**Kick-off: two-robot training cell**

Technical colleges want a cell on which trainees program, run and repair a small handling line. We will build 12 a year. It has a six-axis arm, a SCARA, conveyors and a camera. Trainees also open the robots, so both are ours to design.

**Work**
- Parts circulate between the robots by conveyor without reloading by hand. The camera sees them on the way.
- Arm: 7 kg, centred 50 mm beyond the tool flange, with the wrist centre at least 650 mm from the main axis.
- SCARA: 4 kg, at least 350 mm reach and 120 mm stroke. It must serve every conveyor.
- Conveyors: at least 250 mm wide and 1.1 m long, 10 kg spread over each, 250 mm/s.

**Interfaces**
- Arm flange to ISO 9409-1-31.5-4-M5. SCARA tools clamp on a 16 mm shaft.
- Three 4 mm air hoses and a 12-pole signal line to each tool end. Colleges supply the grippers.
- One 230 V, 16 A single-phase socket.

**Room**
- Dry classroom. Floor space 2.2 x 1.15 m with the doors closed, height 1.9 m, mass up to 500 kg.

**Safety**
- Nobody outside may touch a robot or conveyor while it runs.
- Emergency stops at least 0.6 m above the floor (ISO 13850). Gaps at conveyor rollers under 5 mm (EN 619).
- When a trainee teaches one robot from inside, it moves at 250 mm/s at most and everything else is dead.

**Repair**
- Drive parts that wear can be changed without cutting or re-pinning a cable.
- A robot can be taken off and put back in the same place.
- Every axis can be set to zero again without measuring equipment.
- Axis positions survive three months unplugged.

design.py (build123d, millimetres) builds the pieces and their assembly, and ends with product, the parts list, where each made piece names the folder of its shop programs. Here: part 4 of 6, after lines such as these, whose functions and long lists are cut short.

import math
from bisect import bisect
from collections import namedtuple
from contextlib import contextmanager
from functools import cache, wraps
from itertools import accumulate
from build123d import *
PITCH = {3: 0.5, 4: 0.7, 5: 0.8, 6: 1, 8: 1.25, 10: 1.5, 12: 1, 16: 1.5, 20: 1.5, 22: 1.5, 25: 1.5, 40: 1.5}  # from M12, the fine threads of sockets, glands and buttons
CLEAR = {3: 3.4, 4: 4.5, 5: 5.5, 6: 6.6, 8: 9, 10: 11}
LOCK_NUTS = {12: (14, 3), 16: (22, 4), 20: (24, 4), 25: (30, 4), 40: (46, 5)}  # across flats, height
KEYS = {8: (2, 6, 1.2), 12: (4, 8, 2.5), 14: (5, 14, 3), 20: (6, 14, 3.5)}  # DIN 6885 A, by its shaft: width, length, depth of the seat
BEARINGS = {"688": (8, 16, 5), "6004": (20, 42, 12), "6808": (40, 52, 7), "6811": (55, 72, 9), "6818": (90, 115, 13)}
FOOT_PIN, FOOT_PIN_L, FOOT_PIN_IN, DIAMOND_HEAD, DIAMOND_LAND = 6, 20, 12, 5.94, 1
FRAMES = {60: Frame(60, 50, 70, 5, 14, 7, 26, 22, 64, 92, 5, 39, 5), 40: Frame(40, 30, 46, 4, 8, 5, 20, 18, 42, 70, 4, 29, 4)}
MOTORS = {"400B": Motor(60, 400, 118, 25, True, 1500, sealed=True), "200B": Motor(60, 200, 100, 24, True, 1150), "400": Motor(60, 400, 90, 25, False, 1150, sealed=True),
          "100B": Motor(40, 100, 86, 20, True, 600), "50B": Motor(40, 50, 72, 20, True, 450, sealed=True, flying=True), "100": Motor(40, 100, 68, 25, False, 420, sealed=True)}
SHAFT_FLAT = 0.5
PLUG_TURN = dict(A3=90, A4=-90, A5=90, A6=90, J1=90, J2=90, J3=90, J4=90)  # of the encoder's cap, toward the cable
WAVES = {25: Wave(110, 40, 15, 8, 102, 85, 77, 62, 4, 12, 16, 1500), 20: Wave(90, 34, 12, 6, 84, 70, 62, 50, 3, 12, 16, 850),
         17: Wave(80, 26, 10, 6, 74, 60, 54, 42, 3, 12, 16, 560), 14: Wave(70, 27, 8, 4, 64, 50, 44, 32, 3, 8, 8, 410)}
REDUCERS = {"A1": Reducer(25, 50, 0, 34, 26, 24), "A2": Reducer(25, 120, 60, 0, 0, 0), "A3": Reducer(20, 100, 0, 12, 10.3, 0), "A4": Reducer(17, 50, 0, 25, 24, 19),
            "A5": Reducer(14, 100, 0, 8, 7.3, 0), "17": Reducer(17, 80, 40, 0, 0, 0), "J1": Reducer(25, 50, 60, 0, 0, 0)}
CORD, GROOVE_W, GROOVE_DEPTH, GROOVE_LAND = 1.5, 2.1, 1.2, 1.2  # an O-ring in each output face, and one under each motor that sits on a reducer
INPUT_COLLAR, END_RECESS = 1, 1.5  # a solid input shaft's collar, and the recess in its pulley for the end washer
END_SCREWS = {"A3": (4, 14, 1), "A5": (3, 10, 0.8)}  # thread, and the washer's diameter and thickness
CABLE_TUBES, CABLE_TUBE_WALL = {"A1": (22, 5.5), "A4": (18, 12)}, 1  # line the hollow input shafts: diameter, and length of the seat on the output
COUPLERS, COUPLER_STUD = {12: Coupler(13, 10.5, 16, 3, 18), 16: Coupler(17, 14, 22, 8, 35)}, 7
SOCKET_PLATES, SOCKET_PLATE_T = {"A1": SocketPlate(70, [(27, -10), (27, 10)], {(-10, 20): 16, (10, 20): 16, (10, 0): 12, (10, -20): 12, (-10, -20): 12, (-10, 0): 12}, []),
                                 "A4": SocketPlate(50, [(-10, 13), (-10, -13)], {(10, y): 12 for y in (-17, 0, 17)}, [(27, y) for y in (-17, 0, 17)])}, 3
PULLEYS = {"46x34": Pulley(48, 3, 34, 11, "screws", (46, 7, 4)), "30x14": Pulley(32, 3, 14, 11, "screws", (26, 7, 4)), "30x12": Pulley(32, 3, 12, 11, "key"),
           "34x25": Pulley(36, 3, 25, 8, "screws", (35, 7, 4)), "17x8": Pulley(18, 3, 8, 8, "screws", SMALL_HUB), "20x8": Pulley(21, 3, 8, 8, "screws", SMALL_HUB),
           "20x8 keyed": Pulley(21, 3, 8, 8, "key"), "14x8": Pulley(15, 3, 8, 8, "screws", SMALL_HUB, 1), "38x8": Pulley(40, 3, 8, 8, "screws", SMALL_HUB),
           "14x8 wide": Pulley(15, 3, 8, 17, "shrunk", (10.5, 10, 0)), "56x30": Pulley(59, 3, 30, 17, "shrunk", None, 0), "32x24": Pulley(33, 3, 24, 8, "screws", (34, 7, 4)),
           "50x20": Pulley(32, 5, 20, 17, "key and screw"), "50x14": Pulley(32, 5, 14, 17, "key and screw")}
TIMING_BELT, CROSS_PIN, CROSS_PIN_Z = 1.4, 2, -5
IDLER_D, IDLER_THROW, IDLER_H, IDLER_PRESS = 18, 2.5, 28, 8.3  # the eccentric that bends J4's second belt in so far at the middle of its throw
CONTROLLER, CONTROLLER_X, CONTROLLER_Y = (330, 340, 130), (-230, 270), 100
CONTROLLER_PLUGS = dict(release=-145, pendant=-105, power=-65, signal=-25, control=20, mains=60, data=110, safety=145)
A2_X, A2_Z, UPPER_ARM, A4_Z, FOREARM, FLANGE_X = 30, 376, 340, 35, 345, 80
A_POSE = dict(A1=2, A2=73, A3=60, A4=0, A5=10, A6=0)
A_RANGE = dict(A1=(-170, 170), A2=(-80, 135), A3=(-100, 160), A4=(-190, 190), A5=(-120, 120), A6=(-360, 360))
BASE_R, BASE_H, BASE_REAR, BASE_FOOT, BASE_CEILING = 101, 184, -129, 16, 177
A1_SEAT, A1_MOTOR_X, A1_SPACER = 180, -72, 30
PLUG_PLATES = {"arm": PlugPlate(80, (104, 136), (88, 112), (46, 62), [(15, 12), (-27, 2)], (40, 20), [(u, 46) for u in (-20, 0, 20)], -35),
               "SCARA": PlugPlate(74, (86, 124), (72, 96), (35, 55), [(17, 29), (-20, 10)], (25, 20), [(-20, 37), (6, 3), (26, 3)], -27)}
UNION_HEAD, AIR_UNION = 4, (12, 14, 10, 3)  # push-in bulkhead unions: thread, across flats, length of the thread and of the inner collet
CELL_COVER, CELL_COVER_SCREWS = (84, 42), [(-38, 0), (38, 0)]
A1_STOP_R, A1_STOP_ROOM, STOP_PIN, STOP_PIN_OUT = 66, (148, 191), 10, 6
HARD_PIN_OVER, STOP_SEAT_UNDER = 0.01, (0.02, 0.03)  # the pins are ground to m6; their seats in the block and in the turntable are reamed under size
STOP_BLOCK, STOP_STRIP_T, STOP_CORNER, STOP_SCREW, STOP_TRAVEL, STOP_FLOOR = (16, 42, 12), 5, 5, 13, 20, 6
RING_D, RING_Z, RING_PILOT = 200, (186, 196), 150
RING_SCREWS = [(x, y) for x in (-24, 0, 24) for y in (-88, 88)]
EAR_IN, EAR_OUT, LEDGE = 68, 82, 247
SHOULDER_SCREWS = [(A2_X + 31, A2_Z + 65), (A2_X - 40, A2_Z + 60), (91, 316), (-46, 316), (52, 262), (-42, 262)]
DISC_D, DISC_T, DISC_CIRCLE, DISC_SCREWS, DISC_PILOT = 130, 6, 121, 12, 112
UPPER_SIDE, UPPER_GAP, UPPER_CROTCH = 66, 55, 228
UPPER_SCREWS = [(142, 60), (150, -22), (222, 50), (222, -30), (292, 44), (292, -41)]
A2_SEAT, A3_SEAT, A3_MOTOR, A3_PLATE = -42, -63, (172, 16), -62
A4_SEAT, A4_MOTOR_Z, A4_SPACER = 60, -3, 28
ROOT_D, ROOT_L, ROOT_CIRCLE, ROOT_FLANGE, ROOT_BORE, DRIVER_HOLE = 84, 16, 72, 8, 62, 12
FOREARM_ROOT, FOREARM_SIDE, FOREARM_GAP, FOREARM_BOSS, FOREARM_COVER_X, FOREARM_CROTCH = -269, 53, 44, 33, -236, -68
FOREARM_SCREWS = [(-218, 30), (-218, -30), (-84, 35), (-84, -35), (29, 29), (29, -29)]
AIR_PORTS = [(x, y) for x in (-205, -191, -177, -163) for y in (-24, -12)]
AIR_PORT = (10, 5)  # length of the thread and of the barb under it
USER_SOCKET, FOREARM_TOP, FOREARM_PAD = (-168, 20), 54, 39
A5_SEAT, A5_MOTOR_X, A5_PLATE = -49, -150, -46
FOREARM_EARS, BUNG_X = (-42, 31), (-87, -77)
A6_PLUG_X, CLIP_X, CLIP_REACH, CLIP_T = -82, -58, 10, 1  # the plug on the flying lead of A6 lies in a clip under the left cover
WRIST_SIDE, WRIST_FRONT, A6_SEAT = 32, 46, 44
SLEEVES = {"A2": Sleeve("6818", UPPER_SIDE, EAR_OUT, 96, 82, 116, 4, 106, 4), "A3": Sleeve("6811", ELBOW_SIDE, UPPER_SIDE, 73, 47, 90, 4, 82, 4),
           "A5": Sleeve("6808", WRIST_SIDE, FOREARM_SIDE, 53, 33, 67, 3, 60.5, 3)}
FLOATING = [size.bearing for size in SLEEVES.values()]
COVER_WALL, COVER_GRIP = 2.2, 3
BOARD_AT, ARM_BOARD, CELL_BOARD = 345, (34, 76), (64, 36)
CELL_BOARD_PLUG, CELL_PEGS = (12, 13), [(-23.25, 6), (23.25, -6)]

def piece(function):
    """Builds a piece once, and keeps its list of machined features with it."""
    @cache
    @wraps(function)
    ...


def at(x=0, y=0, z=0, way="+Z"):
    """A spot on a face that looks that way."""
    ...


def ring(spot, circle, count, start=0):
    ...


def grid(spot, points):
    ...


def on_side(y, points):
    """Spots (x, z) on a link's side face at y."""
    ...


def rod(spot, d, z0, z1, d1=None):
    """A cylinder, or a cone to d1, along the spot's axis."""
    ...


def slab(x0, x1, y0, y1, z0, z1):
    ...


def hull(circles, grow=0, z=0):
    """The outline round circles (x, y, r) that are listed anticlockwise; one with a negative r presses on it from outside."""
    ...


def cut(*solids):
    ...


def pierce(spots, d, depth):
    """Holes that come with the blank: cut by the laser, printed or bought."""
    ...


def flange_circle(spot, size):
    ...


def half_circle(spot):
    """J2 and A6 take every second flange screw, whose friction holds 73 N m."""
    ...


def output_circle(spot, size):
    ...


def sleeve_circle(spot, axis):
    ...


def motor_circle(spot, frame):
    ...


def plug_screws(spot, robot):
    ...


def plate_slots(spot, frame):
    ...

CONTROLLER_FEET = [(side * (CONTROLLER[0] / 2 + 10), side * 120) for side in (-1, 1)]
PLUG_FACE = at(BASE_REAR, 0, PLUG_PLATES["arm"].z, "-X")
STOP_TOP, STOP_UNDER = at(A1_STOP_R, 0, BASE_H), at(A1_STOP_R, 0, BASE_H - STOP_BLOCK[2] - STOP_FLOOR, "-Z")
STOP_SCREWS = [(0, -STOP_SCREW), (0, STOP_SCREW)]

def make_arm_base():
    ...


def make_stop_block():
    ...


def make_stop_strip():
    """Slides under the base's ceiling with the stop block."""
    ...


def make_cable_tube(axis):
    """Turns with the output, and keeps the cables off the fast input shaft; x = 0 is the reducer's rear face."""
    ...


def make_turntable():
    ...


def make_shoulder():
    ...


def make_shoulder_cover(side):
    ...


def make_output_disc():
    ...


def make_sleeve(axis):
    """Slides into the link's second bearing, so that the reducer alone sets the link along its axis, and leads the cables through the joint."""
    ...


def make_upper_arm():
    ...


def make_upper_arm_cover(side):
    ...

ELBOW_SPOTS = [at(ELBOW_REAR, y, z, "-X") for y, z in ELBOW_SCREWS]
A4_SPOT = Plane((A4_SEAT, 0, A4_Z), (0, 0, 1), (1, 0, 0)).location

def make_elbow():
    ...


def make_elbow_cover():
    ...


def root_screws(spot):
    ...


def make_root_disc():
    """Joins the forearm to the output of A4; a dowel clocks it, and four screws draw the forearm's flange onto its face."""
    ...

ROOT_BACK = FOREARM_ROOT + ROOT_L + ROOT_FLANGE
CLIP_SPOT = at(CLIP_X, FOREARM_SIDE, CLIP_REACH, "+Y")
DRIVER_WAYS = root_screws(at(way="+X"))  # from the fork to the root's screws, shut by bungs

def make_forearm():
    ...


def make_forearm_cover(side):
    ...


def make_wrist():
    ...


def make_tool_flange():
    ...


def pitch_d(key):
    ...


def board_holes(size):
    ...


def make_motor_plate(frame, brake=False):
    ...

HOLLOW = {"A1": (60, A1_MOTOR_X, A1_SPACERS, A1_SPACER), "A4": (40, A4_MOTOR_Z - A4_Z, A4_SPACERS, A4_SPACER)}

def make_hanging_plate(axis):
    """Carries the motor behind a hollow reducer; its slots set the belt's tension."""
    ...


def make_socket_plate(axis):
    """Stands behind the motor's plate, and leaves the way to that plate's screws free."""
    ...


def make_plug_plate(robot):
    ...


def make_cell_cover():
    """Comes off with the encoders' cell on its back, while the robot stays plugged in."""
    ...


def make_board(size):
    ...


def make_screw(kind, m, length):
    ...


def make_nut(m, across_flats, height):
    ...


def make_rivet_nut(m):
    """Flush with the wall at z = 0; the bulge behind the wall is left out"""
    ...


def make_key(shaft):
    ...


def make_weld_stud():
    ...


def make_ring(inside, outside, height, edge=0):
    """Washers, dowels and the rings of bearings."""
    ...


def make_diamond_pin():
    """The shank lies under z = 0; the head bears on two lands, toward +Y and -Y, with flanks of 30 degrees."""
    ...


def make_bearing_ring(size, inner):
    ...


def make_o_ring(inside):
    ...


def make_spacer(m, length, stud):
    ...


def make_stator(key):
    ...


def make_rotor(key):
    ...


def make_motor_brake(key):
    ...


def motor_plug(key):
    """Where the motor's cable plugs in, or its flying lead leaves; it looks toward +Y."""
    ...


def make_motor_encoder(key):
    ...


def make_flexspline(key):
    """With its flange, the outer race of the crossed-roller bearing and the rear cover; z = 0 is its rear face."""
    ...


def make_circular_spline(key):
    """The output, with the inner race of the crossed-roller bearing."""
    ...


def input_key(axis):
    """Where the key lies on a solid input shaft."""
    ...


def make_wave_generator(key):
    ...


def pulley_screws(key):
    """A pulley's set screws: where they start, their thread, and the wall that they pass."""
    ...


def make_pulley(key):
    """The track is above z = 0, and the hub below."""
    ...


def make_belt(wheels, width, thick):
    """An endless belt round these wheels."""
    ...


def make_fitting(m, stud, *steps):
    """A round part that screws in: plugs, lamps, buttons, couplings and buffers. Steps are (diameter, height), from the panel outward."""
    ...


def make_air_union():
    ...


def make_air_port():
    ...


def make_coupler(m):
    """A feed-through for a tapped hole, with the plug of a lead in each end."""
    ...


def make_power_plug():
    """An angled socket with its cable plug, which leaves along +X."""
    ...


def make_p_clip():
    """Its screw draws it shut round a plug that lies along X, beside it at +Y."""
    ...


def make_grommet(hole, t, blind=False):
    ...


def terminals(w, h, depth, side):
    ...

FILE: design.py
@piece
def make_module(w, h, depth):
    """Switchgear that clips over a mounting rail, with a row of terminals above and below."""
    with BuildPart() as module:
        add([slab(-w / 2, w / 2, -h / 2, h / 2, 7.5, depth * 0.7), slab(-w / 2, w / 2, -h * 0.3, h * 0.3, depth * 0.7, depth)])
        for side in (-1, 1):
            cut(slab(-w / 2, w / 2, side * 16.5, side * 20, 7.5, 22))
            with BuildSketch(Plane.YZ):
                Polygon(*[(side * y, z) for y, z in ((17.5, 23), (17.5, 6.5), (17, 6.5), (17.7, 4), (18.7, 4), (18.7, 23))][::side], align=None)
            extrude(amount=w / 2, both=True)
        pierce([spot * Pos(0, 0, 5) for side in (-1, 1) for spot in terminals(w, h, depth, side)], 8, 5)
    return module.part


@piece
def make_belt_drive():
    with BuildPart() as drive:
        add([slab(-20, 20, -80, 80, 0, 4), slab(-20, 20, -68, 68, 4, 150)])
        cut(*(slab(6, 20, v, v + 5, 20, 120) for v in range(-60, 60, 12)))
        pierce(grid(at(z=4), [(0, -74), (0, 74)]), CLEAR[4], 4)
    return drive.part


@piece
def make_controller():
    w, d, h = CONTROLLER
    with BuildPart() as case:
        add([slab(-w / 2, w / 2, -d / 2, d / 2, 0, h), slab(-w / 2 - 20, w / 2 + 20, -d / 2 + 20, d / 2 - 20, 0, 2)])
        add([rod(at(x, d / 2, h / 2, "+Y"), 26, 0, 30) for x in CONTROLLER_PLUGS.values()])
        cut(*(slab(x, x + 6, -d / 2, -d / 2 + 4, 25, h - 25) for x in range(-140, 0, 14)))
        pierce(grid(at(z=2), CONTROLLER_FEET), CLEAR[4], 2)
    return case.part


# ================================================================ laying out
CREAM, BLUE, GREY, WHITE, BLACK = "#ece8dc paint", "#1232b4 paint", "#c9cad4 paint", "#dadad8 paint", "#1c1c20 plastic"
STEEL, SHEET, GALVANISED, CASTING, ALUMINIUM, EXTRUSION = "mild steel S235", "steel DC01", "galvanised steel DX51D", "aluminium A356", "aluminium 6061-T6", "aluminium 6063-T6"
STANDARDS = {"cap": "ISO4762", "button": "ISO7380", "sunk": "ISO10642", "set": "ISO4026"}
UP, DOWN = Vector(0, 0, 1), Vector(0, 0, -1)
FLIP = Rot(180, 0, 0)
LOOM = 4  # the loose thin-wall cores of one motor (4 x 0.5 mm2 for 2.8 A rated, and finer ones for brake and encoder), drawn as one cable
HOSE, HOSE_FINISH = 4, "#2f74c8 plastic"
INSIDE_PLUG, INSIDE_UNION, REAR_EXIT = Pos(0, 0, -9) * FLIP, Pos(0, 0, -sum(AIR_UNION[2:])) * FLIP, at(0, 5, -2, "+Y")

shapes, pieces, places, bodies = {}, {}, {}, {"bench": []}
joins, joints, couples, stops, drives, cables, orders = [], [], [], [], [], [], [[]]


def placed(name):
    return [place * shapes[name] for place in places[name]]


def way(spot):
    """The direction in which a spot looks."""
    return Plane(spot).z_dir


def numbers(vector, digits=3):
    return [round(v, digits) + 0 for v in vector]


def listed(name, shape, **record):
    threads = [{"male": f.kind == "stud", "d": f.size["m"], "pitch": PITCH[f.size["m"]], "from": numbers(f.spot.position), "to": numbers((f.spot * Pos(0, 0, -f.size["depth"])).position)}
               for f in shape.features if f.kind in ("tap", "stud")]
    shapes[name], pieces[name] = shape, {k: v for k, v in dict(record, threads=threads).items() if v}
    return name


def made(name, shape, material, finish, **more):
    return listed(name, shape, folder=name.lower().replace(" ", "_").replace("-", "_"), material=material, finish=finish, **more)


def bought(name, shape, what, finish="steel", grams=None, material=None, **more):
    return listed(name, shape, bought=what, finish=finish, grams=grams, material=material, **more)


def copy(name, body, place):
    places.setdefault(name, []).append(place)
    bodies.setdefault(body, []).append(f"{name}-{len(places[name])}")
    return bodies[body][-1]


def step(copies, direction=None, travel=100, then=()):
    """Then: the further moves by which it gets out, where one straight move isn't enough."""
    coming = {} if direction is None else {"from": numbers(direction, 6), "travel": travel}
    orders[-1].append({"put": list(copies), **({"path": [numbers(Vector(direction) * travel), *map(numbers, then)]} if then else coming)})


def put(name, body, place, direction=None, travel=100, then=()):
    step([one := copy(name, body, place)], direction, travel, then)
    return one


def join(one, how, *others):
    joins.extend([one, other, how] for other in others)
    return one


@contextmanager
def group(name, direction, travel, then=()):
    """What is built aside, and then brought in as one."""
    orders.append([])
    yield
    steps = orders.pop()
    orders[-1].append({"group": name, "steps": steps})
    step(["@" + name], direction, travel, then)


def screws(kind, m, length, body, spots, bright=False, travel=2, then=()):
    name = f"{'Bright ' + kind if bright else kind.title()} screw M{m}x{length}"
    bought(name, make_screw(kind, m, length), f"{STANDARDS[kind]} M{m}x{length}", "stainless steel" if bright else "blackened steel")
    batches = {}
    for spot in spots:
        batches.setdefault(tuple(numbers(way(spot), 6)), []).append(copy(name, body, spot))
    for direction, copies in batches.items():
        step(copies, direction, length + travel, then)


def set_screw(m, length, body, spot, reach):
    """Its tip bears on what lies reach below the spot."""
    screws("set", m, length, body, [spot * Pos(0, 0, length - reach)])


def spacers(m, length, stud, body, spots):
    name = bought(f"Spacer M{m}x{length}", make_spacer(m, length, stud), f"hexagon spacer M{m} x {length}, male and female", material="steel")
    step([copy(name, body, spot) for spot in spots], way(spots[0]), stud + 2)


def washers(name, size, body, spots, direction=None, travel=10):
    bought(name, make_ring(*size), "washer {:g} x {:g} x {:g}".format(*size), material="steel")
    step([copy(name, body, spot) for spot in spots], direction or way(spots[0]), travel)


def parallel_key(name, shaft, body, spot):
    w, length, _ = KEYS[shaft]
    put(bought(name, make_key(shaft), f"parallel key {w} x {w} x {length}, DIN 6885 A", material="steel"), body, spot, way(spot), 10)


def rivet_nuts(*hosts, then=()):
    """Sets a nut in each hole that these copies of the bench have for one."""
    batches = {}
    for host in hosts:
        name, number = host.rsplit("-", 1)
        for feature in (f for f in shapes[name].features if f.kind == "nut"):
            m, spot = feature.size["m"], places[name][int(number) - 1] * feature.spot
            nut = bought(f"Rivet nut M{m}", make_rivet_nut(m), f"blind rivet nut M{m}, knurled, flush head", "zinc steel", material="steel")
            batches.setdefault(tuple(numbers(way(spot), 6)), []).append(join(copy(nut, "bench", spot), "crimp", host))
    for direction, copies in batches.items():
        step(copies, direction, 14, then)


def lock_nuts(m, body, spots, t, travel=15):
    """Behind a panel of thickness t, whose face the spots lie on."""
    name = bought(f"Lock nut M{m}", make_nut(m, *LOCK_NUTS[m]), f"flat lock nut M{m} x {PITCH[m]}", material="steel")
    step([copy(name, body, spot * Pos(0, 0, -t) * FLIP) for spot in spots], -way(spots[0]), travel)


def bulkheads(name, body, spots, t):
    """Fittings that a lock nut draws against a panel."""
    step([copy(name, body, spot) for spot in spots], way(spots[0]), 15)
    lock_nuts(shapes[name].features[0].size["m"], body, spots, t)


def earth_stud(host, body, spot):
    """Gives the place of its terminal."""
    join(put(bought("Weld stud", make_weld_stud(), "flanged weld stud M5, unplated, with earth terminal and nut", material="steel"), body, spot, way(spot), 20), "weld", host)
    return spot * Pos(0, 0, 14)


def air_coupling():
    return bought("Air coupling", make_air_union(), "push-in bulkhead union M12 x 1, with a collet for 4 mm hose at each end", "#2f74c8 plastic", 9)


def dowels(host, spots, body, d, length, depth, hardened=False):
    what = f"hardened steel dowel pin {d} m6 x {length}, ISO 8734" if hardened else f"ISO2338 {d}x{length}"
    name = bought(f"Dowel {d}x{length}", make_ring(0, d + HARD_PIN_OVER * hardened, length, 0.5), what, material="steel" * hardened)
    for spot in spots:
        join(put(name, body, spot * Pos(0, 0, -depth), way(spot), depth + 3), "press", host)


def foot_pins(plate, spots):
    """The diamond pin's lands lie square to the line between the two pins."""
    first, second = spots
    dowels(plate, [first], "bench", FOOT_PIN, FOOT_PIN_L, FOOT_PIN_IN)
    what = f"hardened and ground diamond dowel pin, head {DIAMOND_HEAD} x {FOOT_PIN_L - FOOT_PIN_IN}, press-in shank {FOOT_PIN} p6 x {FOOT_PIN_IN}"
    place = Plane(second.position, second.position - first.position, UP).location
    join(put(bought("Diamond pin", make_diamond_pin(), what, material="steel"), "bench", place, UP, FOOT_PIN_IN + 3), "press", plate)


def hinge(name, on, moves, spot, span=None, **more):
    joints.append({"name": name, "type": "hinge", "on": on, "moves": moves, "at": numbers(spot.position), "axis": numbers(way(spot), 6), **({"range": list(span)} if span else {}), **more})


def bearing(size, outer_body, inner_body, spot, direction, travel=30):
    """Gives its outer and inner ring."""
    inside, outside, width = BEARINGS[size]
    what = f"sealed ball bearing {size}, {inside} x {outside} x {width}" if size in FLOATING else f"BEARING {size}"
    rings = [copy(bought(f"Bearing {size} outer ring", make_bearing_ring(size, False), what, material="steel"), outer_body, spot),
             copy(bought(f"Bearing {size} inner ring", make_bearing_ring(size, True), what, material="steel"), inner_body, spot)]
    step(rings, direction, travel)
    return rings


def servo(key, link, rotor_body, spot, direction=None):
    """A servo motor with its flange on the spot and its shaft along it; gives stator, rotor and the place of its plug."""
    motor = MOTORS[key]
    what = f"AC servo motor 200 V {motor.watts} W, {motor.frame} mm, 3000 rpm, with {'24 V brake and ' * motor.braked}23-bit absolute encoder"
    what += ", shaft oil seal" * motor.sealed + ", flying lead" * motor.flying
    cap = spot * Rot(0, 0, PLUG_TURN.get(rotor_body.split()[0], 0))
    parts = [("stator", make_stator, link, "#26262a paint", 0.55 if motor.braked else 0.72), ("rotor", make_rotor, rotor_body, "steel", 0.22), ("encoder", make_motor_encoder, link, BLACK, 0.06)]
    parts += [("brake", make_motor_brake, link, "aluminium", 0.17)] * motor.braked
    copies = [copy(bought(f"Servo {key} {part}", make(key), what, finish, round(motor.grams * share)), body, cap if part == "encoder" else spot) for part, make, body, finish, share in parts]
    step(copies, direction, motor.shaft_l + 5)
    return copies[0], copies[1], cap * motor_plug(key)


def motor_screws(key, link, spot, length):
    size = FRAMES[MOTORS[key].frame]
    screws("cap", size.screw, length, link, [s * Pos(0, 0, -size.flange) * FLIP for s in motor_circle(spot, size.square)])


Wheel = namedtuple("Wheel", "key middle copy", defaults=(None,))


def pulley(key, body, spot, direction, travel=30, hub_up=False):
    """Its track begins on the spot."""
    size, (mouths, m, wall) = PULLEYS[key], pulley_screws(key)
    place, metal = spot * Pos(0, 0, size.width) * FLIP if hub_up else spot, "steel" if size.teeth < 24 else "aluminium"
    what = f"timing pulley, {size.teeth} teeth of {size.pitch} mm, for a belt {size.width - 2} wide, bore {size.bore}{' with keyway' * ('key' in size.held)}{', with hub' * bool(size.hub)}"
    one = put(bought(f"Pulley {key}", make_pulley(key), what, metal, material=metal), body, place, direction, travel)
    below = [KEYS[size.bore][2] - KEYS[size.bore][0]] if "key" in size.held else [SHAFT_FLAT, 0]
    for mouth, more in zip(mouths, below):
        set_screw(m, max(n for n in (4, 5, 6, 8) if n <= wall), body, place * mouth, wall + more)
    return Wheel(key, spot * Pos(0, 0, size.width / 2), one)


def timing_belt(name, link, small, big, idler=None):
    """It is slipped over the pulleys while an end of each shaft is free, and tensioned afterwards."""
    size, span = PULLEYS[small.key], big.middle.position - small.middle.position
    frame = Plane(small.middle.position, span, way(small.middle)).location
    wheels = [(0, 0, pitch_d(small.key) / 2), (round(span.length, 3), 0, pitch_d(big.key) / 2)]
    if idler:
        wheels.append((*numbers((frame.inverse() * idler).position)[:2], -IDLER_D / 2 - TIMING_BELT))
    what = f"timing belt, {size.pitch} mm pitch, {size.pitch * round(hull(wheels).length / size.pitch)} long, {size.width - 2} wide"
    belt = copy(bought(name, make_belt(tuple(wheels), size.width - 2, TIMING_BELT), what, "black rubber", material="rubber"), link, frame)
    orders[-1].append({"put": [belt], "in_place": "threaded"})
    return belt


def couple(follows, drive, follower, driver, belt):
    couples.append({"follows": follows, "drive": drive, "between": [follower.copy, driver.copy], "belt": belt})


def o_ring(d, body, spot):
    """Round an opening of d, in the groove of the face that the spot lies on."""
    inside = round(d + 2 * CORD)
    put(bought(f"O-ring {inside}", make_o_ring(inside), f"ORING {inside}x{CORD}", "black rubber"), body, spot * Pos(0, 0, -GROOVE_DEPTH / 2), way(spot), 5)


def reducer(key, axis, link, output_body, spot, output_spot):
    """A strain-wave unit with its rear face on the spot; gives its wave generator."""
    unit, joint = REDUCERS[key], next(j for j in joints if j["name"] == axis)
    wave, carried = WAVES[unit.size], joint["moves"] == link
    what = f"strain wave reducer size {unit.size}, {unit.ratio}:1{', hollow shaft' * bool(unit.hollow)}, with crossed-roller bearing and lip seal"
    grams = wave.grams * (1.3 if unit.hollow else 1)
    parts = [copy(bought(f"Reducer {key} flexspline", make_flexspline(key), what, "blackened steel" if key == "17" else "steel", round(grams * 0.55)), link, spot),
             copy(bought(f"Reducer {key} circular spline", make_circular_spline(key), what, "blackened steel", round(grams * 0.3)), output_body, output_spot),
             copy(bought(f"Reducer {key} wave generator", make_wave_generator(key), what, "steel", round(grams * 0.15)), f"{axis} input", spot)]
    step(parts)
    o_ring(wave.bore, output_body, output_spot * Pos(0, 0, wave.length))
    hinge(f"{axis} input", link, f"{axis} input", spot)
    # With the flexspline held, the circular spline turns the same way as the input, once in ratio + 1 turns.
    sense = round(way(spot).dot(Vector(joint["axis"]))) * (-1 if carried else 1)
    couples.append({"follows": f"{axis} input", "drive": axis, "ratio": sense * (unit.ratio + 1), "between": [parts[2], parts[0 if carried else 1]], "unit": True})
    return parts[2]


def direct_drive(key, motor, axis, link, output_body, spot, output_spot):
    """A reducer with its motor on its back, screwed to the seat."""
    wave = WAVES[REDUCERS[key].size]
    with group(f"{axis} unit", way(spot), MOTORS[motor].length + 40):
        generator = reducer(key, axis, link, output_body, spot, output_spot)
        o_ring(FRAMES[REDUCERS[key].frame].pilot, link, spot * FLIP)
        unit = servo(motor, link, f"{axis} input", spot, -way(spot))
        join(generator, "glue", unit[1])
        motor_screws(motor, link, spot, 12 if wave.screw == 4 else 10)  # their locking compound seals the threads
    flange = spot * Pos(0, 0, wave.flange)
    screws("cap", wave.screw, 25 if wave.screw == 4 else 16, link, half_circle(flange) if key == "17" else flange_circle(flange, REDUCERS[key].size), bright=axis == "A6")
    return unit


def plated_motor(motor, axis, link, plate, plate_spot, spot, wheel, height):
    """A motor on its plate, with a pulley that begins height above its flange."""
    unit = servo(motor, link, f"{axis} rotor", spot)
    small = pulley(wheel, f"{axis} rotor", spot * Pos(0, 0, height), way(spot))
    put(plate, link, plate_spot, way(spot), 40)
    motor_screws(motor, link, spot, 12 if MOTORS[motor].frame == 60 else 10)
    hinge(f"{axis} rotor", link, f"{axis} rotor", spot)
    return unit, small


def drive(axis, unit, rated, peak, speed, brake, **more):
    drives.append({"joint": axis, "by": list(unit[:2]), "rated": rated, "peak": peak, "speed": speed, "brake": brake, **more})


def cable(d, *route, finish="black rubber"):
    """A route is made of legs (body, frame, points) and of (body, plug) at its ends."""
    points = [(leg[0], (leg[1] * Pos(*p)).position, None if len(leg) > 2 else way(leg[1])) for leg in route for p in (leg[2] if len(leg) > 2 else [(0, 0, 0)])]
    through = []
    for k, (body, here, look) in enumerate(points):
        along = sum(((b[1] - a[1]).normalized() for a, b in zip(points[max(k - 1, 0):k + 1], points[max(k - 1, 0) + 1:k + 2])), Vector())
        through.append([body, numbers(here, 1), numbers(along.normalized() if look is None else look * (-1 if k else 1))])
    cables.append({"d": d, "finish": finish, "through": through})


def grommet(hole, t, body, spot):
    put(bought(f"Grommet {hole}", make_grommet(hole, t), f"grommet for a {hole} mm hole in {t} mm", "black rubber", material="rubber"), body, spot, way(spot), t + 8)


def board(name, size, body, spot):
    holes = grid(spot, board_holes(size))
    spacers(3, 6, 3, body, holes)
    put(made(name, make_board(size), "FR4", "green"), body, spot * Pos(0, 0, 6), way(spot), 10)
    screws("cap", 3, 6, body, [hole * Pos(0, 0, 7.6) for hole in holes])


def plug_plate(robot, spot, power):
    """The plate on the back of a base, with the encoders' cell; gives its power and signal plugs and the inner ends of its air couplings."""
    layout, front = PLUG_PLATES[robot], spot * Pos(0, 0, 3)
    signal = bought("Robot signal plug", make_fitting(layout.threads[1], 12, (26, 6), (24, 20), (15, 10)), "circular signal connector, 37 poles, 60 V 3 A, with its cable plug", BLACK, 90)
    cover = front * Pos(0, layout.cell)
    with group(f"{robot} plugs", way(spot), 40):
        put(made("Arm plug plate" if robot == "arm" else "Plug plate", make_plug_plate(robot), "stainless steel 304", "stainless steel"), "bench", spot)
        for kind, point in zip((power, signal), layout.plugs):
            bulkheads(kind, "bench", grid(front, [point]), 3)
        bulkheads(air_coupling(), "bench", grid(front, layout.air), 3)
    screws("button", 4, 10, "bench", plug_screws(front, robot), bright=True)
    with group(f"{robot} plugs, cell", way(spot), 40):
        put(made("Cell cover", make_cell_cover(), STEEL, "blackened steel"), "bench", cover)
        board("Cell board", CELL_BOARD, "bench", cover * Rot(0, 180, 0))
    screws("button", 3, 5, "bench", grid(cover * Pos(0, 0, 3), CELL_COVER_SCREWS), bright=True)
    (u, v), (p, q) = CELL_BOARD_PLUG, layout.plugs[1]
    cable(2, ("bench", cover * Pos(-u, v, -14) * FLIP), ("bench", spot, [((p - u) / 2, (layout.cell + v + q) / 2, -21)]), ("bench", spot * Pos(p, q) * INSIDE_PLUG))
    return grid(spot, layout.plugs), [inlet * INSIDE_UNION for inlet in grid(front, layout.air)]


# ---------------------------------------------------------------- six-axis arm
def side_covers(name, make, body, frame, y, points):
    for side, hand in ((-1, "right"), (1, "left")):
        spots = [frame * spot for spot in on_side(side * y, points)]
        put(made(f"{name} cover {hand}", make(side), "PA12", WHITE), body, frame, way(spots[0]), 40)
        screws("cap", 3, 8, body, [spot * Pos(0, 0, COVER_GRIP) for spot in spots], bright=True)


def second_bearing(axis, link, child, frame):
    """The ball bearing in the child's far side; the frame is on the joint's axis."""
    size = SLEEVES[axis]
    spot = frame * at(y=size.inner - BEARINGS[size.bearing][2], way="+Y")
    return bearing(size.bearing, child, link, spot, way(spot))


def sleeve(axis, link, frame, rings, host):
    size = SLEEVES[axis]
    spot = frame * at(y=size.outer, way="+Y")
    join(rings[0], "press", host)
    put(made(f"{axis} sleeve", make_sleeve(axis), ALUMINIUM, "aluminium"), link, spot, way(spot), 35)  # it floats in the inner ring, on paste against fretting
    screws("cap", size.screw, 12 if size.screw == 4 else 8, link, sleeve_circle(spot * Pos(0, 0, size.thick), axis))


def hollow_joint(axis, link, child, seat, output_seat, motor, wheels, heights):
    frame, offset_x, points, length = HOLLOW[axis]
    size, wave = FRAMES[frame], WAVES[REDUCERS[axis].size]
    plate = seat * Pos(0, 0, -length - size.plate_t)
    with group(f"{axis} unit", way(seat), 70):
        reducer(axis, axis, link, child, seat, output_seat)
        big = pulley(wheels[0], f"{axis} input", seat * Pos(0, 0, heights), -way(seat), hub_up=True)
        spacers(4, length, 5, link, [s * FLIP for s in grid(seat, points)])
    screws("cap", wave.screw, 25 if wave.screw == 4 else 16, link, flange_circle(seat * Pos(0, 0, wave.flange), REDUCERS[axis].size))
    with group(f"{axis} motor", -way(seat), 190):
        name = made(f"{axis} motor plate", make_hanging_plate(axis), STEEL, "zinc steel")
        unit, small = plated_motor(motor, axis, link, name, plate, plate * Pos(offset_x, 0), wheels[1], heights + length + size.plate_t)
        grommet(CABLE_TUBES[axis][0] + 4, size.plate_t, link, plate)
    couple(f"{axis} rotor", f"{axis} input", small, big, timing_belt(f"{axis} belt", link, small, big))
    screws("cap", 4, 10, link, [s * FLIP for s in grid(plate, points)])
    return unit

def socket_plate(axis, link, seat):
    """Gives the two ends of each coupler and union: the one toward the base, then the one toward the tube."""
    size, (frame, _, _, length) = SOCKET_PLATES[axis], HOLLOW[axis]
    foot = seat * Pos(0, 0, -length - FRAMES[frame].plate_t)
    back = foot * Pos(0, 0, -size.post_l - SOCKET_PLATE_T)
    fittings, ends = {}, []
    for point, m in size.couplers.items():
        what = f"keyed feed-through connector M{m}, 12 poles, 250 V {COUPLERS[m].amps} A, with two push-pull plugs of {COUPLERS[m].plug_d:g} mm"
        fittings[point] = bought(f"Harness connector M{m}", make_coupler(m), what, "chrome", COUPLERS[m].grams)
    fittings.update({point: air_coupling() for point in size.unions})
    spacers(4, size.post_l, 4, link, [s * FLIP for s in grid(foot, size.posts)])
    with group(f"{axis} sockets", -way(seat), 110):
        put(made(f"{axis} socket plate", make_socket_plate(axis), STEEL, "zinc steel"), link, back)
        for point, name in fittings.items():
            spot, box = back * Pos(*point) * FLIP, shapes[name].bounding_box()
            put(name, link, spot, way(spot), 35)
            ends.append(((link, spot * Pos(0, 0, box.max.Z)), (link, spot * Pos(0, 0, box.min.Z) * FLIP)))
    screws("cap", 4, 10, link, [s * FLIP for s in grid(back, size.posts)])
    return ends


def wrist_plug(fore):
    """Joins the flying lead of A6 to the harness, under the forearm's left cover; gives its two ends."""
    d, length = COUPLERS[12].plug_d, 2 * COUPLERS[12].plug_l
    spot, seat = fore * at(A6_PLUG_X, FOREARM_SIDE + CLIP_T + d / 2, 0, "+X"), fore * CLIP_SPOT
    with group("A6 plug", way(seat), 20):
        plug = put(bought("In-line connector", make_ring(0, d, length, 1), f"keyed push-pull in-line connector {d:g} mm, 12 poles, 250 V 3 A", "chrome", 14), "forearm", spot)
        join(put(bought("P-clip", make_p_clip(), f"nylon P-clip for {d:g} mm", BLACK, material="PA6"), "forearm", seat, way(spot), length), "clamp", plug)
    screws("cap", 3, 6, "forearm", [seat * Pos(0, 0, 2 * CLIP_T)])
    return ("forearm", spot * FLIP), ("forearm", spot * Pos(0, 0, length))


def cable_tube(axis, body, seat, host):
    name = made(f"{axis} cable tube", make_cable_tube(axis), "stainless steel 304", "stainless steel")
    join(put(name, body, seat * Rot(0, -90, 0), -way(seat), 45), "glue", host)  # retaining compound


def forked_joint(axis, link, child, frame, child_frame, seat_y, plate, motor, wheels):
    """Reducer in the near ear, and a belt from the motor that lies across the link."""
    size = REDUCERS[axis].size
    wave, plate_size = WAVES[size], FRAMES[MOTORS[motor].frame]
    rear = at(y=seat_y - wave.flange, way="+Y")
    out = -way(frame * rear)
    with group(f"{axis} unit", out, 45):
        reducer(axis, axis, link, child, frame * rear, child_frame * rear)
        parallel_key(f"{axis} key", REDUCERS[axis].shaft_d, f"{axis} input", frame * rear * input_key(axis))
        collar, (m, d, t) = frame * rear * FLIP * Pos(0, 0, INPUT_COLLAR), END_SCREWS[axis]
        big = pulley(wheels[0], f"{axis} input", collar, out)
        end = collar * Pos(0, 0, PULLEYS[wheels[0]].width - END_RECESS)
        washers(f"{axis} end washer", (m + 0.3, d, t), f"{axis} input", [end])
        screws("button", m, 8, f"{axis} input", [end * Pos(0, 0, t)])
    screws("cap", 3, 16 if size == 20 else 10, link, flange_circle(frame * rear * Pos(0, 0, wave.screw) * FLIP, size))
    screws("cap", 3, 16 if size == 20 else 12, child, output_circle(child_frame * rear * Pos(0, 0, wave.length + (7 if size == 20 else 5)), size), travel=100)
    with group(f"{axis} motor", out, MOTORS[motor].length + 20):
        name = made(f"Motor plate {plate_size.square}", make_motor_plate(plate_size.square), STEEL, "zinc steel")
        unit, small = plated_motor(motor, axis, link, name, plate, plate, wheels[1], (plate.position - (frame * rear).position).dot(-out) + 1)
    couple(f"{axis} rotor", f"{axis} input", small, big, timing_belt(f"{axis} belt", link, small, big))
    screws("cap", plate_size.slot_screw, 12 if size == 20 else 10, link, plate_slots(plate * Pos(0, 0, plate_size.plate_t), plate_size.square))
    return unit


def six_axis_arm(base):
    """Gives the tool point and the two plugs."""
    shoulder = base * Rot(0, 0, A_POSE["A1"])
    a2 = shoulder * Pos(A2_X, 0, A2_Z)
    upper = a2 * Rot(0, A_POSE["A2"] - 90, 0)
    a3 = upper * Pos(UPPER_ARM, 0, 0)
    elbow = a3 * Rot(0, A_POSE["A3"], 0)
    fore = elbow * Pos(FOREARM, 0, A4_Z) * Rot(A_POSE["A4"], 0, 0)
    wrist = fore * Rot(0, A_POSE["A5"], 0)
    tool = wrist * Rot(A_POSE["A6"], 0, 0)
    along_y, along_x = at(way="+Y"), at(way="+X")
    for axis, on, moves, spot in [("A1", "bench", "shoulder", base * Pos(0, 0, RING_Z[0])), ("A2", "shoulder", "upper arm", a2 * along_y), ("A3", "upper arm", "elbow", a3 * along_y),
                                  ("A4", "elbow", "forearm", fore * at(FOREARM_ROOT, way="+X")), ("A5", "forearm", "wrist", fore * along_y), ("A6", "wrist", "flange", wrist * at(A6_SEAT, way="+X"))]:
        hinge(axis, on, moves, spot, [end - A_POSE[axis] for end in A_RANGE[axis]])
    cast = lambda name, make: made(name, make(), CASTING, WHITE)

    put(cast("Arm base", make_arm_base), "bench", base)
    m1 = hollow_joint("A1", "bench", "shoulder", base * Pos(0, 0, A1_SEAT), shoulder * Pos(0, 0, A1_SEAT), "400B", ("46x34", "30x14"), -25)
    base_sockets = socket_plate("A1", "bench", base * Pos(0, 0, A1_SEAT))
    power = bought("Robot power plug", make_power_plug(), "angled circular power connector M40, 32 poles and earth, 300 V 13 A, with its cable plug", BLACK, 420)
    plugs, air = plug_plate("arm", base * PLUG_FACE, power)
    with group("A1 stop", UP, 60):
        block = put(made("Stop block", make_stop_block(), "steel C45", "blackened steel"), "bench", base * STOP_TOP)
        dowels(block, [base * STOP_TOP], "bench", STOP_PIN, STOP_BLOCK[2] + STOP_PIN_OUT, STOP_BLOCK[2], hardened=True)
    put(made("Stop strip", make_stop_strip(), "steel C45", "blackened steel"), "bench", base * STOP_UNDER, DOWN, BASE_H)
    screws("cap", 6, 20, "bench", grid(base * STOP_UNDER * Pos(0, 0, STOP_STRIP_T), STOP_SCREWS))  # class 12.9, tightened to 15 N m
    with group("turntable", UP, 80):
        table = put(made("Turntable", make_turntable(), ALUMINIUM, "aluminium"), "shoulder", shoulder)
        dowels(table, [shoulder * at(-A1_STOP_R, 0, A1_STOP_ROOM[1], "-Z")], "shoulder", STOP_PIN, 22, 22 - STOP_PIN_OUT, hardened=True)
        cable_tube("A1", "shoulder", shoulder * Pos(0, 0, A1_SEAT), table)
    screws("cap", 4, 16, "shoulder", output_circle(shoulder * Pos(0, 0, A1_SEAT + WAVES[25].length + 7), 25))
    put(cast("Shoulder", make_shoulder), "shoulder", shoulder, UP, 50)
    screws("cap", 6, 60, "shoulder", grid(shoulder * Pos(0, 0, LEDGE), RING_SCREWS))

    with group("upper arm", UP, 200):
        arm = put(cast("Upper arm", make_upper_arm), "upper arm", upper)
        rings = second_bearing("A2", "shoulder", "upper arm", upper)
    sleeve("A2", "shoulder", a2, rings, arm)
    seat, disc = at(y=A2_SEAT, way="-Y"), a2 * at(y=-EAR_OUT, way="-Y")
    m2 = direct_drive("A2", "400B", "A2", "upper arm", "shoulder", upper * seat, a2 * seat)
    put(made("Output disc", make_output_disc(), "aluminium 7075-T6", "aluminium"), "shoulder", disc, way(disc), 15)
    screws("cap", 4, 16, "shoulder", output_circle(disc * Pos(0, 0, DISC_T), 25))
    screws("button", 4, 16, "shoulder", ring(disc * Pos(0, 0, DISC_T), DISC_CIRCLE, DISC_SCREWS, 15))

    link = put(cast("Elbow", make_elbow), "elbow", elbow, way(upper * along_x), 160)
    m3 = forked_joint("A3", "upper arm", "elbow", a3, elbow, A3_SEAT, upper * at(A3_MOTOR[0], A3_PLATE, A3_MOTOR[1], "-Y"), "200B", ("30x12", "30x14"))
    sleeve("A3", "upper arm", a3, second_bearing("A3", "upper arm", "elbow", elbow), link)

    root = fore * at(FOREARM_ROOT, way="+X")
    m4 = hollow_joint("A4", "elbow", "forearm", elbow * A4_SPOT, fore * at(A4_SEAT - FOREARM, way="+X"), "100B", ("34x25", "17x8"), -22)
    elbow_sockets = socket_plate("A4", "elbow", elbow * A4_SPOT)
    with group("root disc", way(root), 70):
        disc = put(made("Root disc", make_root_disc(), ALUMINIUM, "aluminium"), "forearm", root)
        dowels(disc, ring(root * Pos(0, 0, ROOT_L), ROOT_CIRCLE, 1), "forearm", 5, 16, 10)
        cable_tube("A4", "forearm", fore * at(A4_SEAT - FOREARM, way="+X"), disc)
    screws("cap", 3, 12, "forearm", output_circle(root * Pos(0, 0, ROOT_L), 17))
    link = put(cast("Forearm", make_forearm), "forearm", fore, way(root), 30)
    screws("cap", 5, 20, "forearm", root_screws(root * Pos(0, 0, ROOT_L + ROOT_FLANGE)), travel=FOREARM_CROTCH - ROOT_BACK)
    bung = bought("Bung", make_ring(0, DRIVER_HOLE + 0.2, BUNG_X[1] - BUNG_X[0], 1), f"silicone bung for a {DRIVER_HOLE} mm hole", "#dadad8 plastic", material="rubber")
    for spot in DRIVER_WAYS:
        join(put(bung, "forearm", fore * spot * Pos(0, 0, BUNG_X[0]), way(root), 25), "press", link)
    stopper = bought("Air port", make_air_port(), "air port M5 with hose barb and blanking plug", "brass", 4)
    step([copy(stopper, "forearm", spot) for spot in grid(fore * at(z=FOREARM_TOP - 5), AIR_PORTS)], way(fore), 22)
    socket = bought("User socket", make_fitting(12, 8, (16, 8), (18, 10)), "circular socket M12, 12 poles, with dust cap", BLACK, 20)
    put(socket, "forearm", fore * at(*USER_SOCKET, FOREARM_TOP - 7), way(fore), 20)

    link = put(cast("Wrist", make_wrist), "wrist", wrist, way(root), 100)
    m5 = forked_joint("A5", "forearm", "wrist", fore, wrist, A5_SEAT, fore * at(A5_MOTOR_X, A5_PLATE, 0, "-Y"), "100B", ("20x8 keyed", "20x8"))
    sleeve("A5", "forearm", fore, second_bearing("A5", "forearm", "wrist", wrist), link)
    seat = at(A6_SEAT, way="+X") * Rot(0, 0, 180)
    m6 = direct_drive("17", "50B", "A6", "wrist", "flange", wrist * seat, tool * seat)  # its lead goes ahead of it, out through the sleeve of A5
    a6_plug = wrist_plug(fore)
    flange = tool * seat * Pos(0, 0, WAVES[17].length)
    put(made("Tool flange", make_tool_flange(), "steel C45", "blackened steel"), "flange", flange, way(flange), 10)
    screws("cap", 3, 12, "flange", output_circle(flange * Pos(0, 0, 4), 17), bright=True)

    side_covers("Shoulder", make_shoulder_cover, "shoulder", shoulder, EAR_OUT, SHOULDER_SCREWS)
    side_covers("Upper arm", make_upper_arm_cover, "upper arm", upper, UPPER_SIDE, UPPER_SCREWS)
    side_covers("Forearm", make_forearm_cover, "forearm", fore, FOREARM_SIDE, FOREARM_SCREWS)
    put(made("Elbow cover", make_elbow_cover(), "PA12", WHITE), "elbow", elbow, -way(root), 30)
    screws("cap", 3, 8, "elbow", [elbow * spot * Pos(0, 0, COVER_GRIP) for spot in ELBOW_SPOTS], bright=True)

    # Torques are the lesser of what the motor gives through its gearing and what the reducer bears; speeds are those at 6000 rpm or less.
    for axis, unit, rating in [("A1", m1, (70, 127, 420)), ("A2", m2, (120, 217, 295)), ("A3", m3, (50, 107, 355)), ("A4", m4, (24, 44, 350)), ("A5", m5, (14, 36, 355)), ("A6", m6, (9.5, 29, 440))]:
        drive(axis, unit, *rating, True)
    arm_harness(base, shoulder, upper, elbow, fore, wrist, plugs, air, base_sockets, elbow_sockets, a6_plug, [unit[2] for unit in (m1, m2, m3, m4, m5, m6)])
    return (tool * Pos(FLANGE_X, 0, 0)).position, plugs


def bundled(lane, count, r):
    """Where a cable lies in a round bundle."""
    return r * math.cos(lane * math.tau / count), r * math.sin(lane * math.tau / count)


def arm_harness(base, shoulder, upper, elbow, fore, wrist, plugs, air, base_sockets, elbow_sockets, a6_plug, motors):
    """One cable to each motor and to the user socket, and a hose to three of the air ports: round through A1 and A4, side by side under the left covers.
    It has three parts, which plug together in the base and in the elbow."""
    line = lambda hose, *route: cable(HOSE if hose else LOOM, *route, finish=HOSE_FINISH if hose else "black rubber")
    seen = lambda frame, end: (frame.inverse() * end[1]).position
    power, signal = (("bench", plug * INSIDE_PLUG) for plug in plugs)
    line(False, power, ("bench", base, [(-110, 19.5, 66), (-106, 31, 62), (-103, 45, 57), (-89, 56, 51), (-75, 46, 45)]), ("bench", motors[0]))
    for lane, (socket, _) in enumerate(base_sockets):
        (x, y, _), side, rise = seen(base, socket), -1 if lane == 5 else 1, lane * (LOOM + 0.2)
        start = [(-109, -33, 76)] if side < 0 else [(-110.5, 19, 68 + rise / 10), (-105.5, 31, 67 + rise / 3), (-96, 50, 64 + rise * 0.8)]
        round_motor = [(-70, 58 * side, 60 + rise), (x - 22, 62 * side, 54 + rise / 2), (x - 3, 53 * side, 33), (x, y + 18 * side, 21), (x, y + 5 * side, 28)]
        line(False, power if side > 0 else signal, ("bench", base, start + round_motor), socket)

    starts = [[end] for _, end in base_sockets]
    for inlet in air:
        _, y, z = seen(base, ("bench", inlet))
        starts.append([("bench", inlet), ("bench", base, [(-92, y, z - 12), (-52, y / 2, z - 14), (-32, y / 4, z + 8), (-30, y / 4, 90)])])
    tails = [[("upper arm", upper, [(-14, 93, 0), (-3, 89, 20)]), ("upper arm", motors[1] * REAR_EXIT)],
             [("upper arm", motors[2])],
             [("elbow", elbow, [(-12, 33, 20), (-30, 26, 32), (-44, 10, 34)]), ("elbow", motors[3])]]
    for k, (socket, _) in enumerate(elbow_sockets):
        (_, y, z), u, v = seen(elbow, socket), 34 - k % 3 * (LOOM + 0.2), 14 - k // 3 * (LOOM + 0.2)
        tails.append([("elbow", elbow, [(-18, u, v - 6), (-50, u, v), (-66 - k // 3 * 4, (u + y) / 2, (v + z) / 2)]), socket])
    for lane, (start, tail) in enumerate(zip(starts, tails)):
        r, s, t = ((lane - middle) * (LOOM + 0.2) for middle in (4, 4.5, 5))
        u, v = bundled(2.5 - lane, 9, 6.4)
        legs = [("bench", base, [(u, v, 136), (u, v, 148)]),
                ("shoulder", shoulder, [(u, v, 214), (u, v, 228), (4 + r / 2, 16, 252), (6 + r, 46, 262), (6 + r, 76, 262), (4 + r, 93, 284), (r - 2, 94, 335)]),
                ("upper arm", upper, [(4, 93, -s), (26, 88, -s), (35, 70, -s), (37, 50, -s), (60, 33, 8 - s), (105, 32, 16 - s)]),
                ("upper arm", upper, [(146, 45, 16 - t), (174, 63, 16 - t), (205, 77, 12 - t), (300, 78, 2 - t), (326, 73, -t)]),
                ("elbow", elbow, [(0, 48, -t)])]
        line(lane > 5, *start, *legs[:(2, 3, 5)[min(lane, 2)]], *tail)

    tails = [[("forearm", fore, [(-225, 10, 0), (-195, 28, 0)]), ("forearm", motors[4])],
             [("forearm", fore, [(-225, 2, -7), (-185, 14, -26), (-150, 26, -28), (-124, 38, -17), (-108, 54, -7)]), a6_plug[0]],
             [("forearm", fore, [(-225, 0, 0), (-195, 14, 16)]), ("forearm", fore * at(*USER_SOCKET, FOREARM_PAD, "-Z"))]]
    tails += [[("forearm", fore, [(x - 24, 0.6 * y, 7)]), ("forearm", fore * at(x, y, FOREARM_TOP - 5 - sum(AIR_PORT), "-Z"))] for x, y in AIR_PORTS[:len(air)][::-1]]
    for k, ((_, socket), tail) in enumerate(zip(elbow_sockets, tails)):
        p, q = bundled(k - 2.5 if k > 2 else -k - 0.5, 6, 4.3)
        line(k > 2, socket, ("elbow", elbow, [(30, p, A4_Z + q), (40, p, A4_Z + q)]), ("forearm", fore, [(-262, p, q), (ROOT_BACK, p, q)]), *tail)
    line(False, a6_plug[1], ("forearm", fore, [(-24, 61, 0), (-12, 57, 0), (-7, 45, 0)]), ("wrist", wrist, [(-11, 31, 0)]), ("wrist", motors[5]))
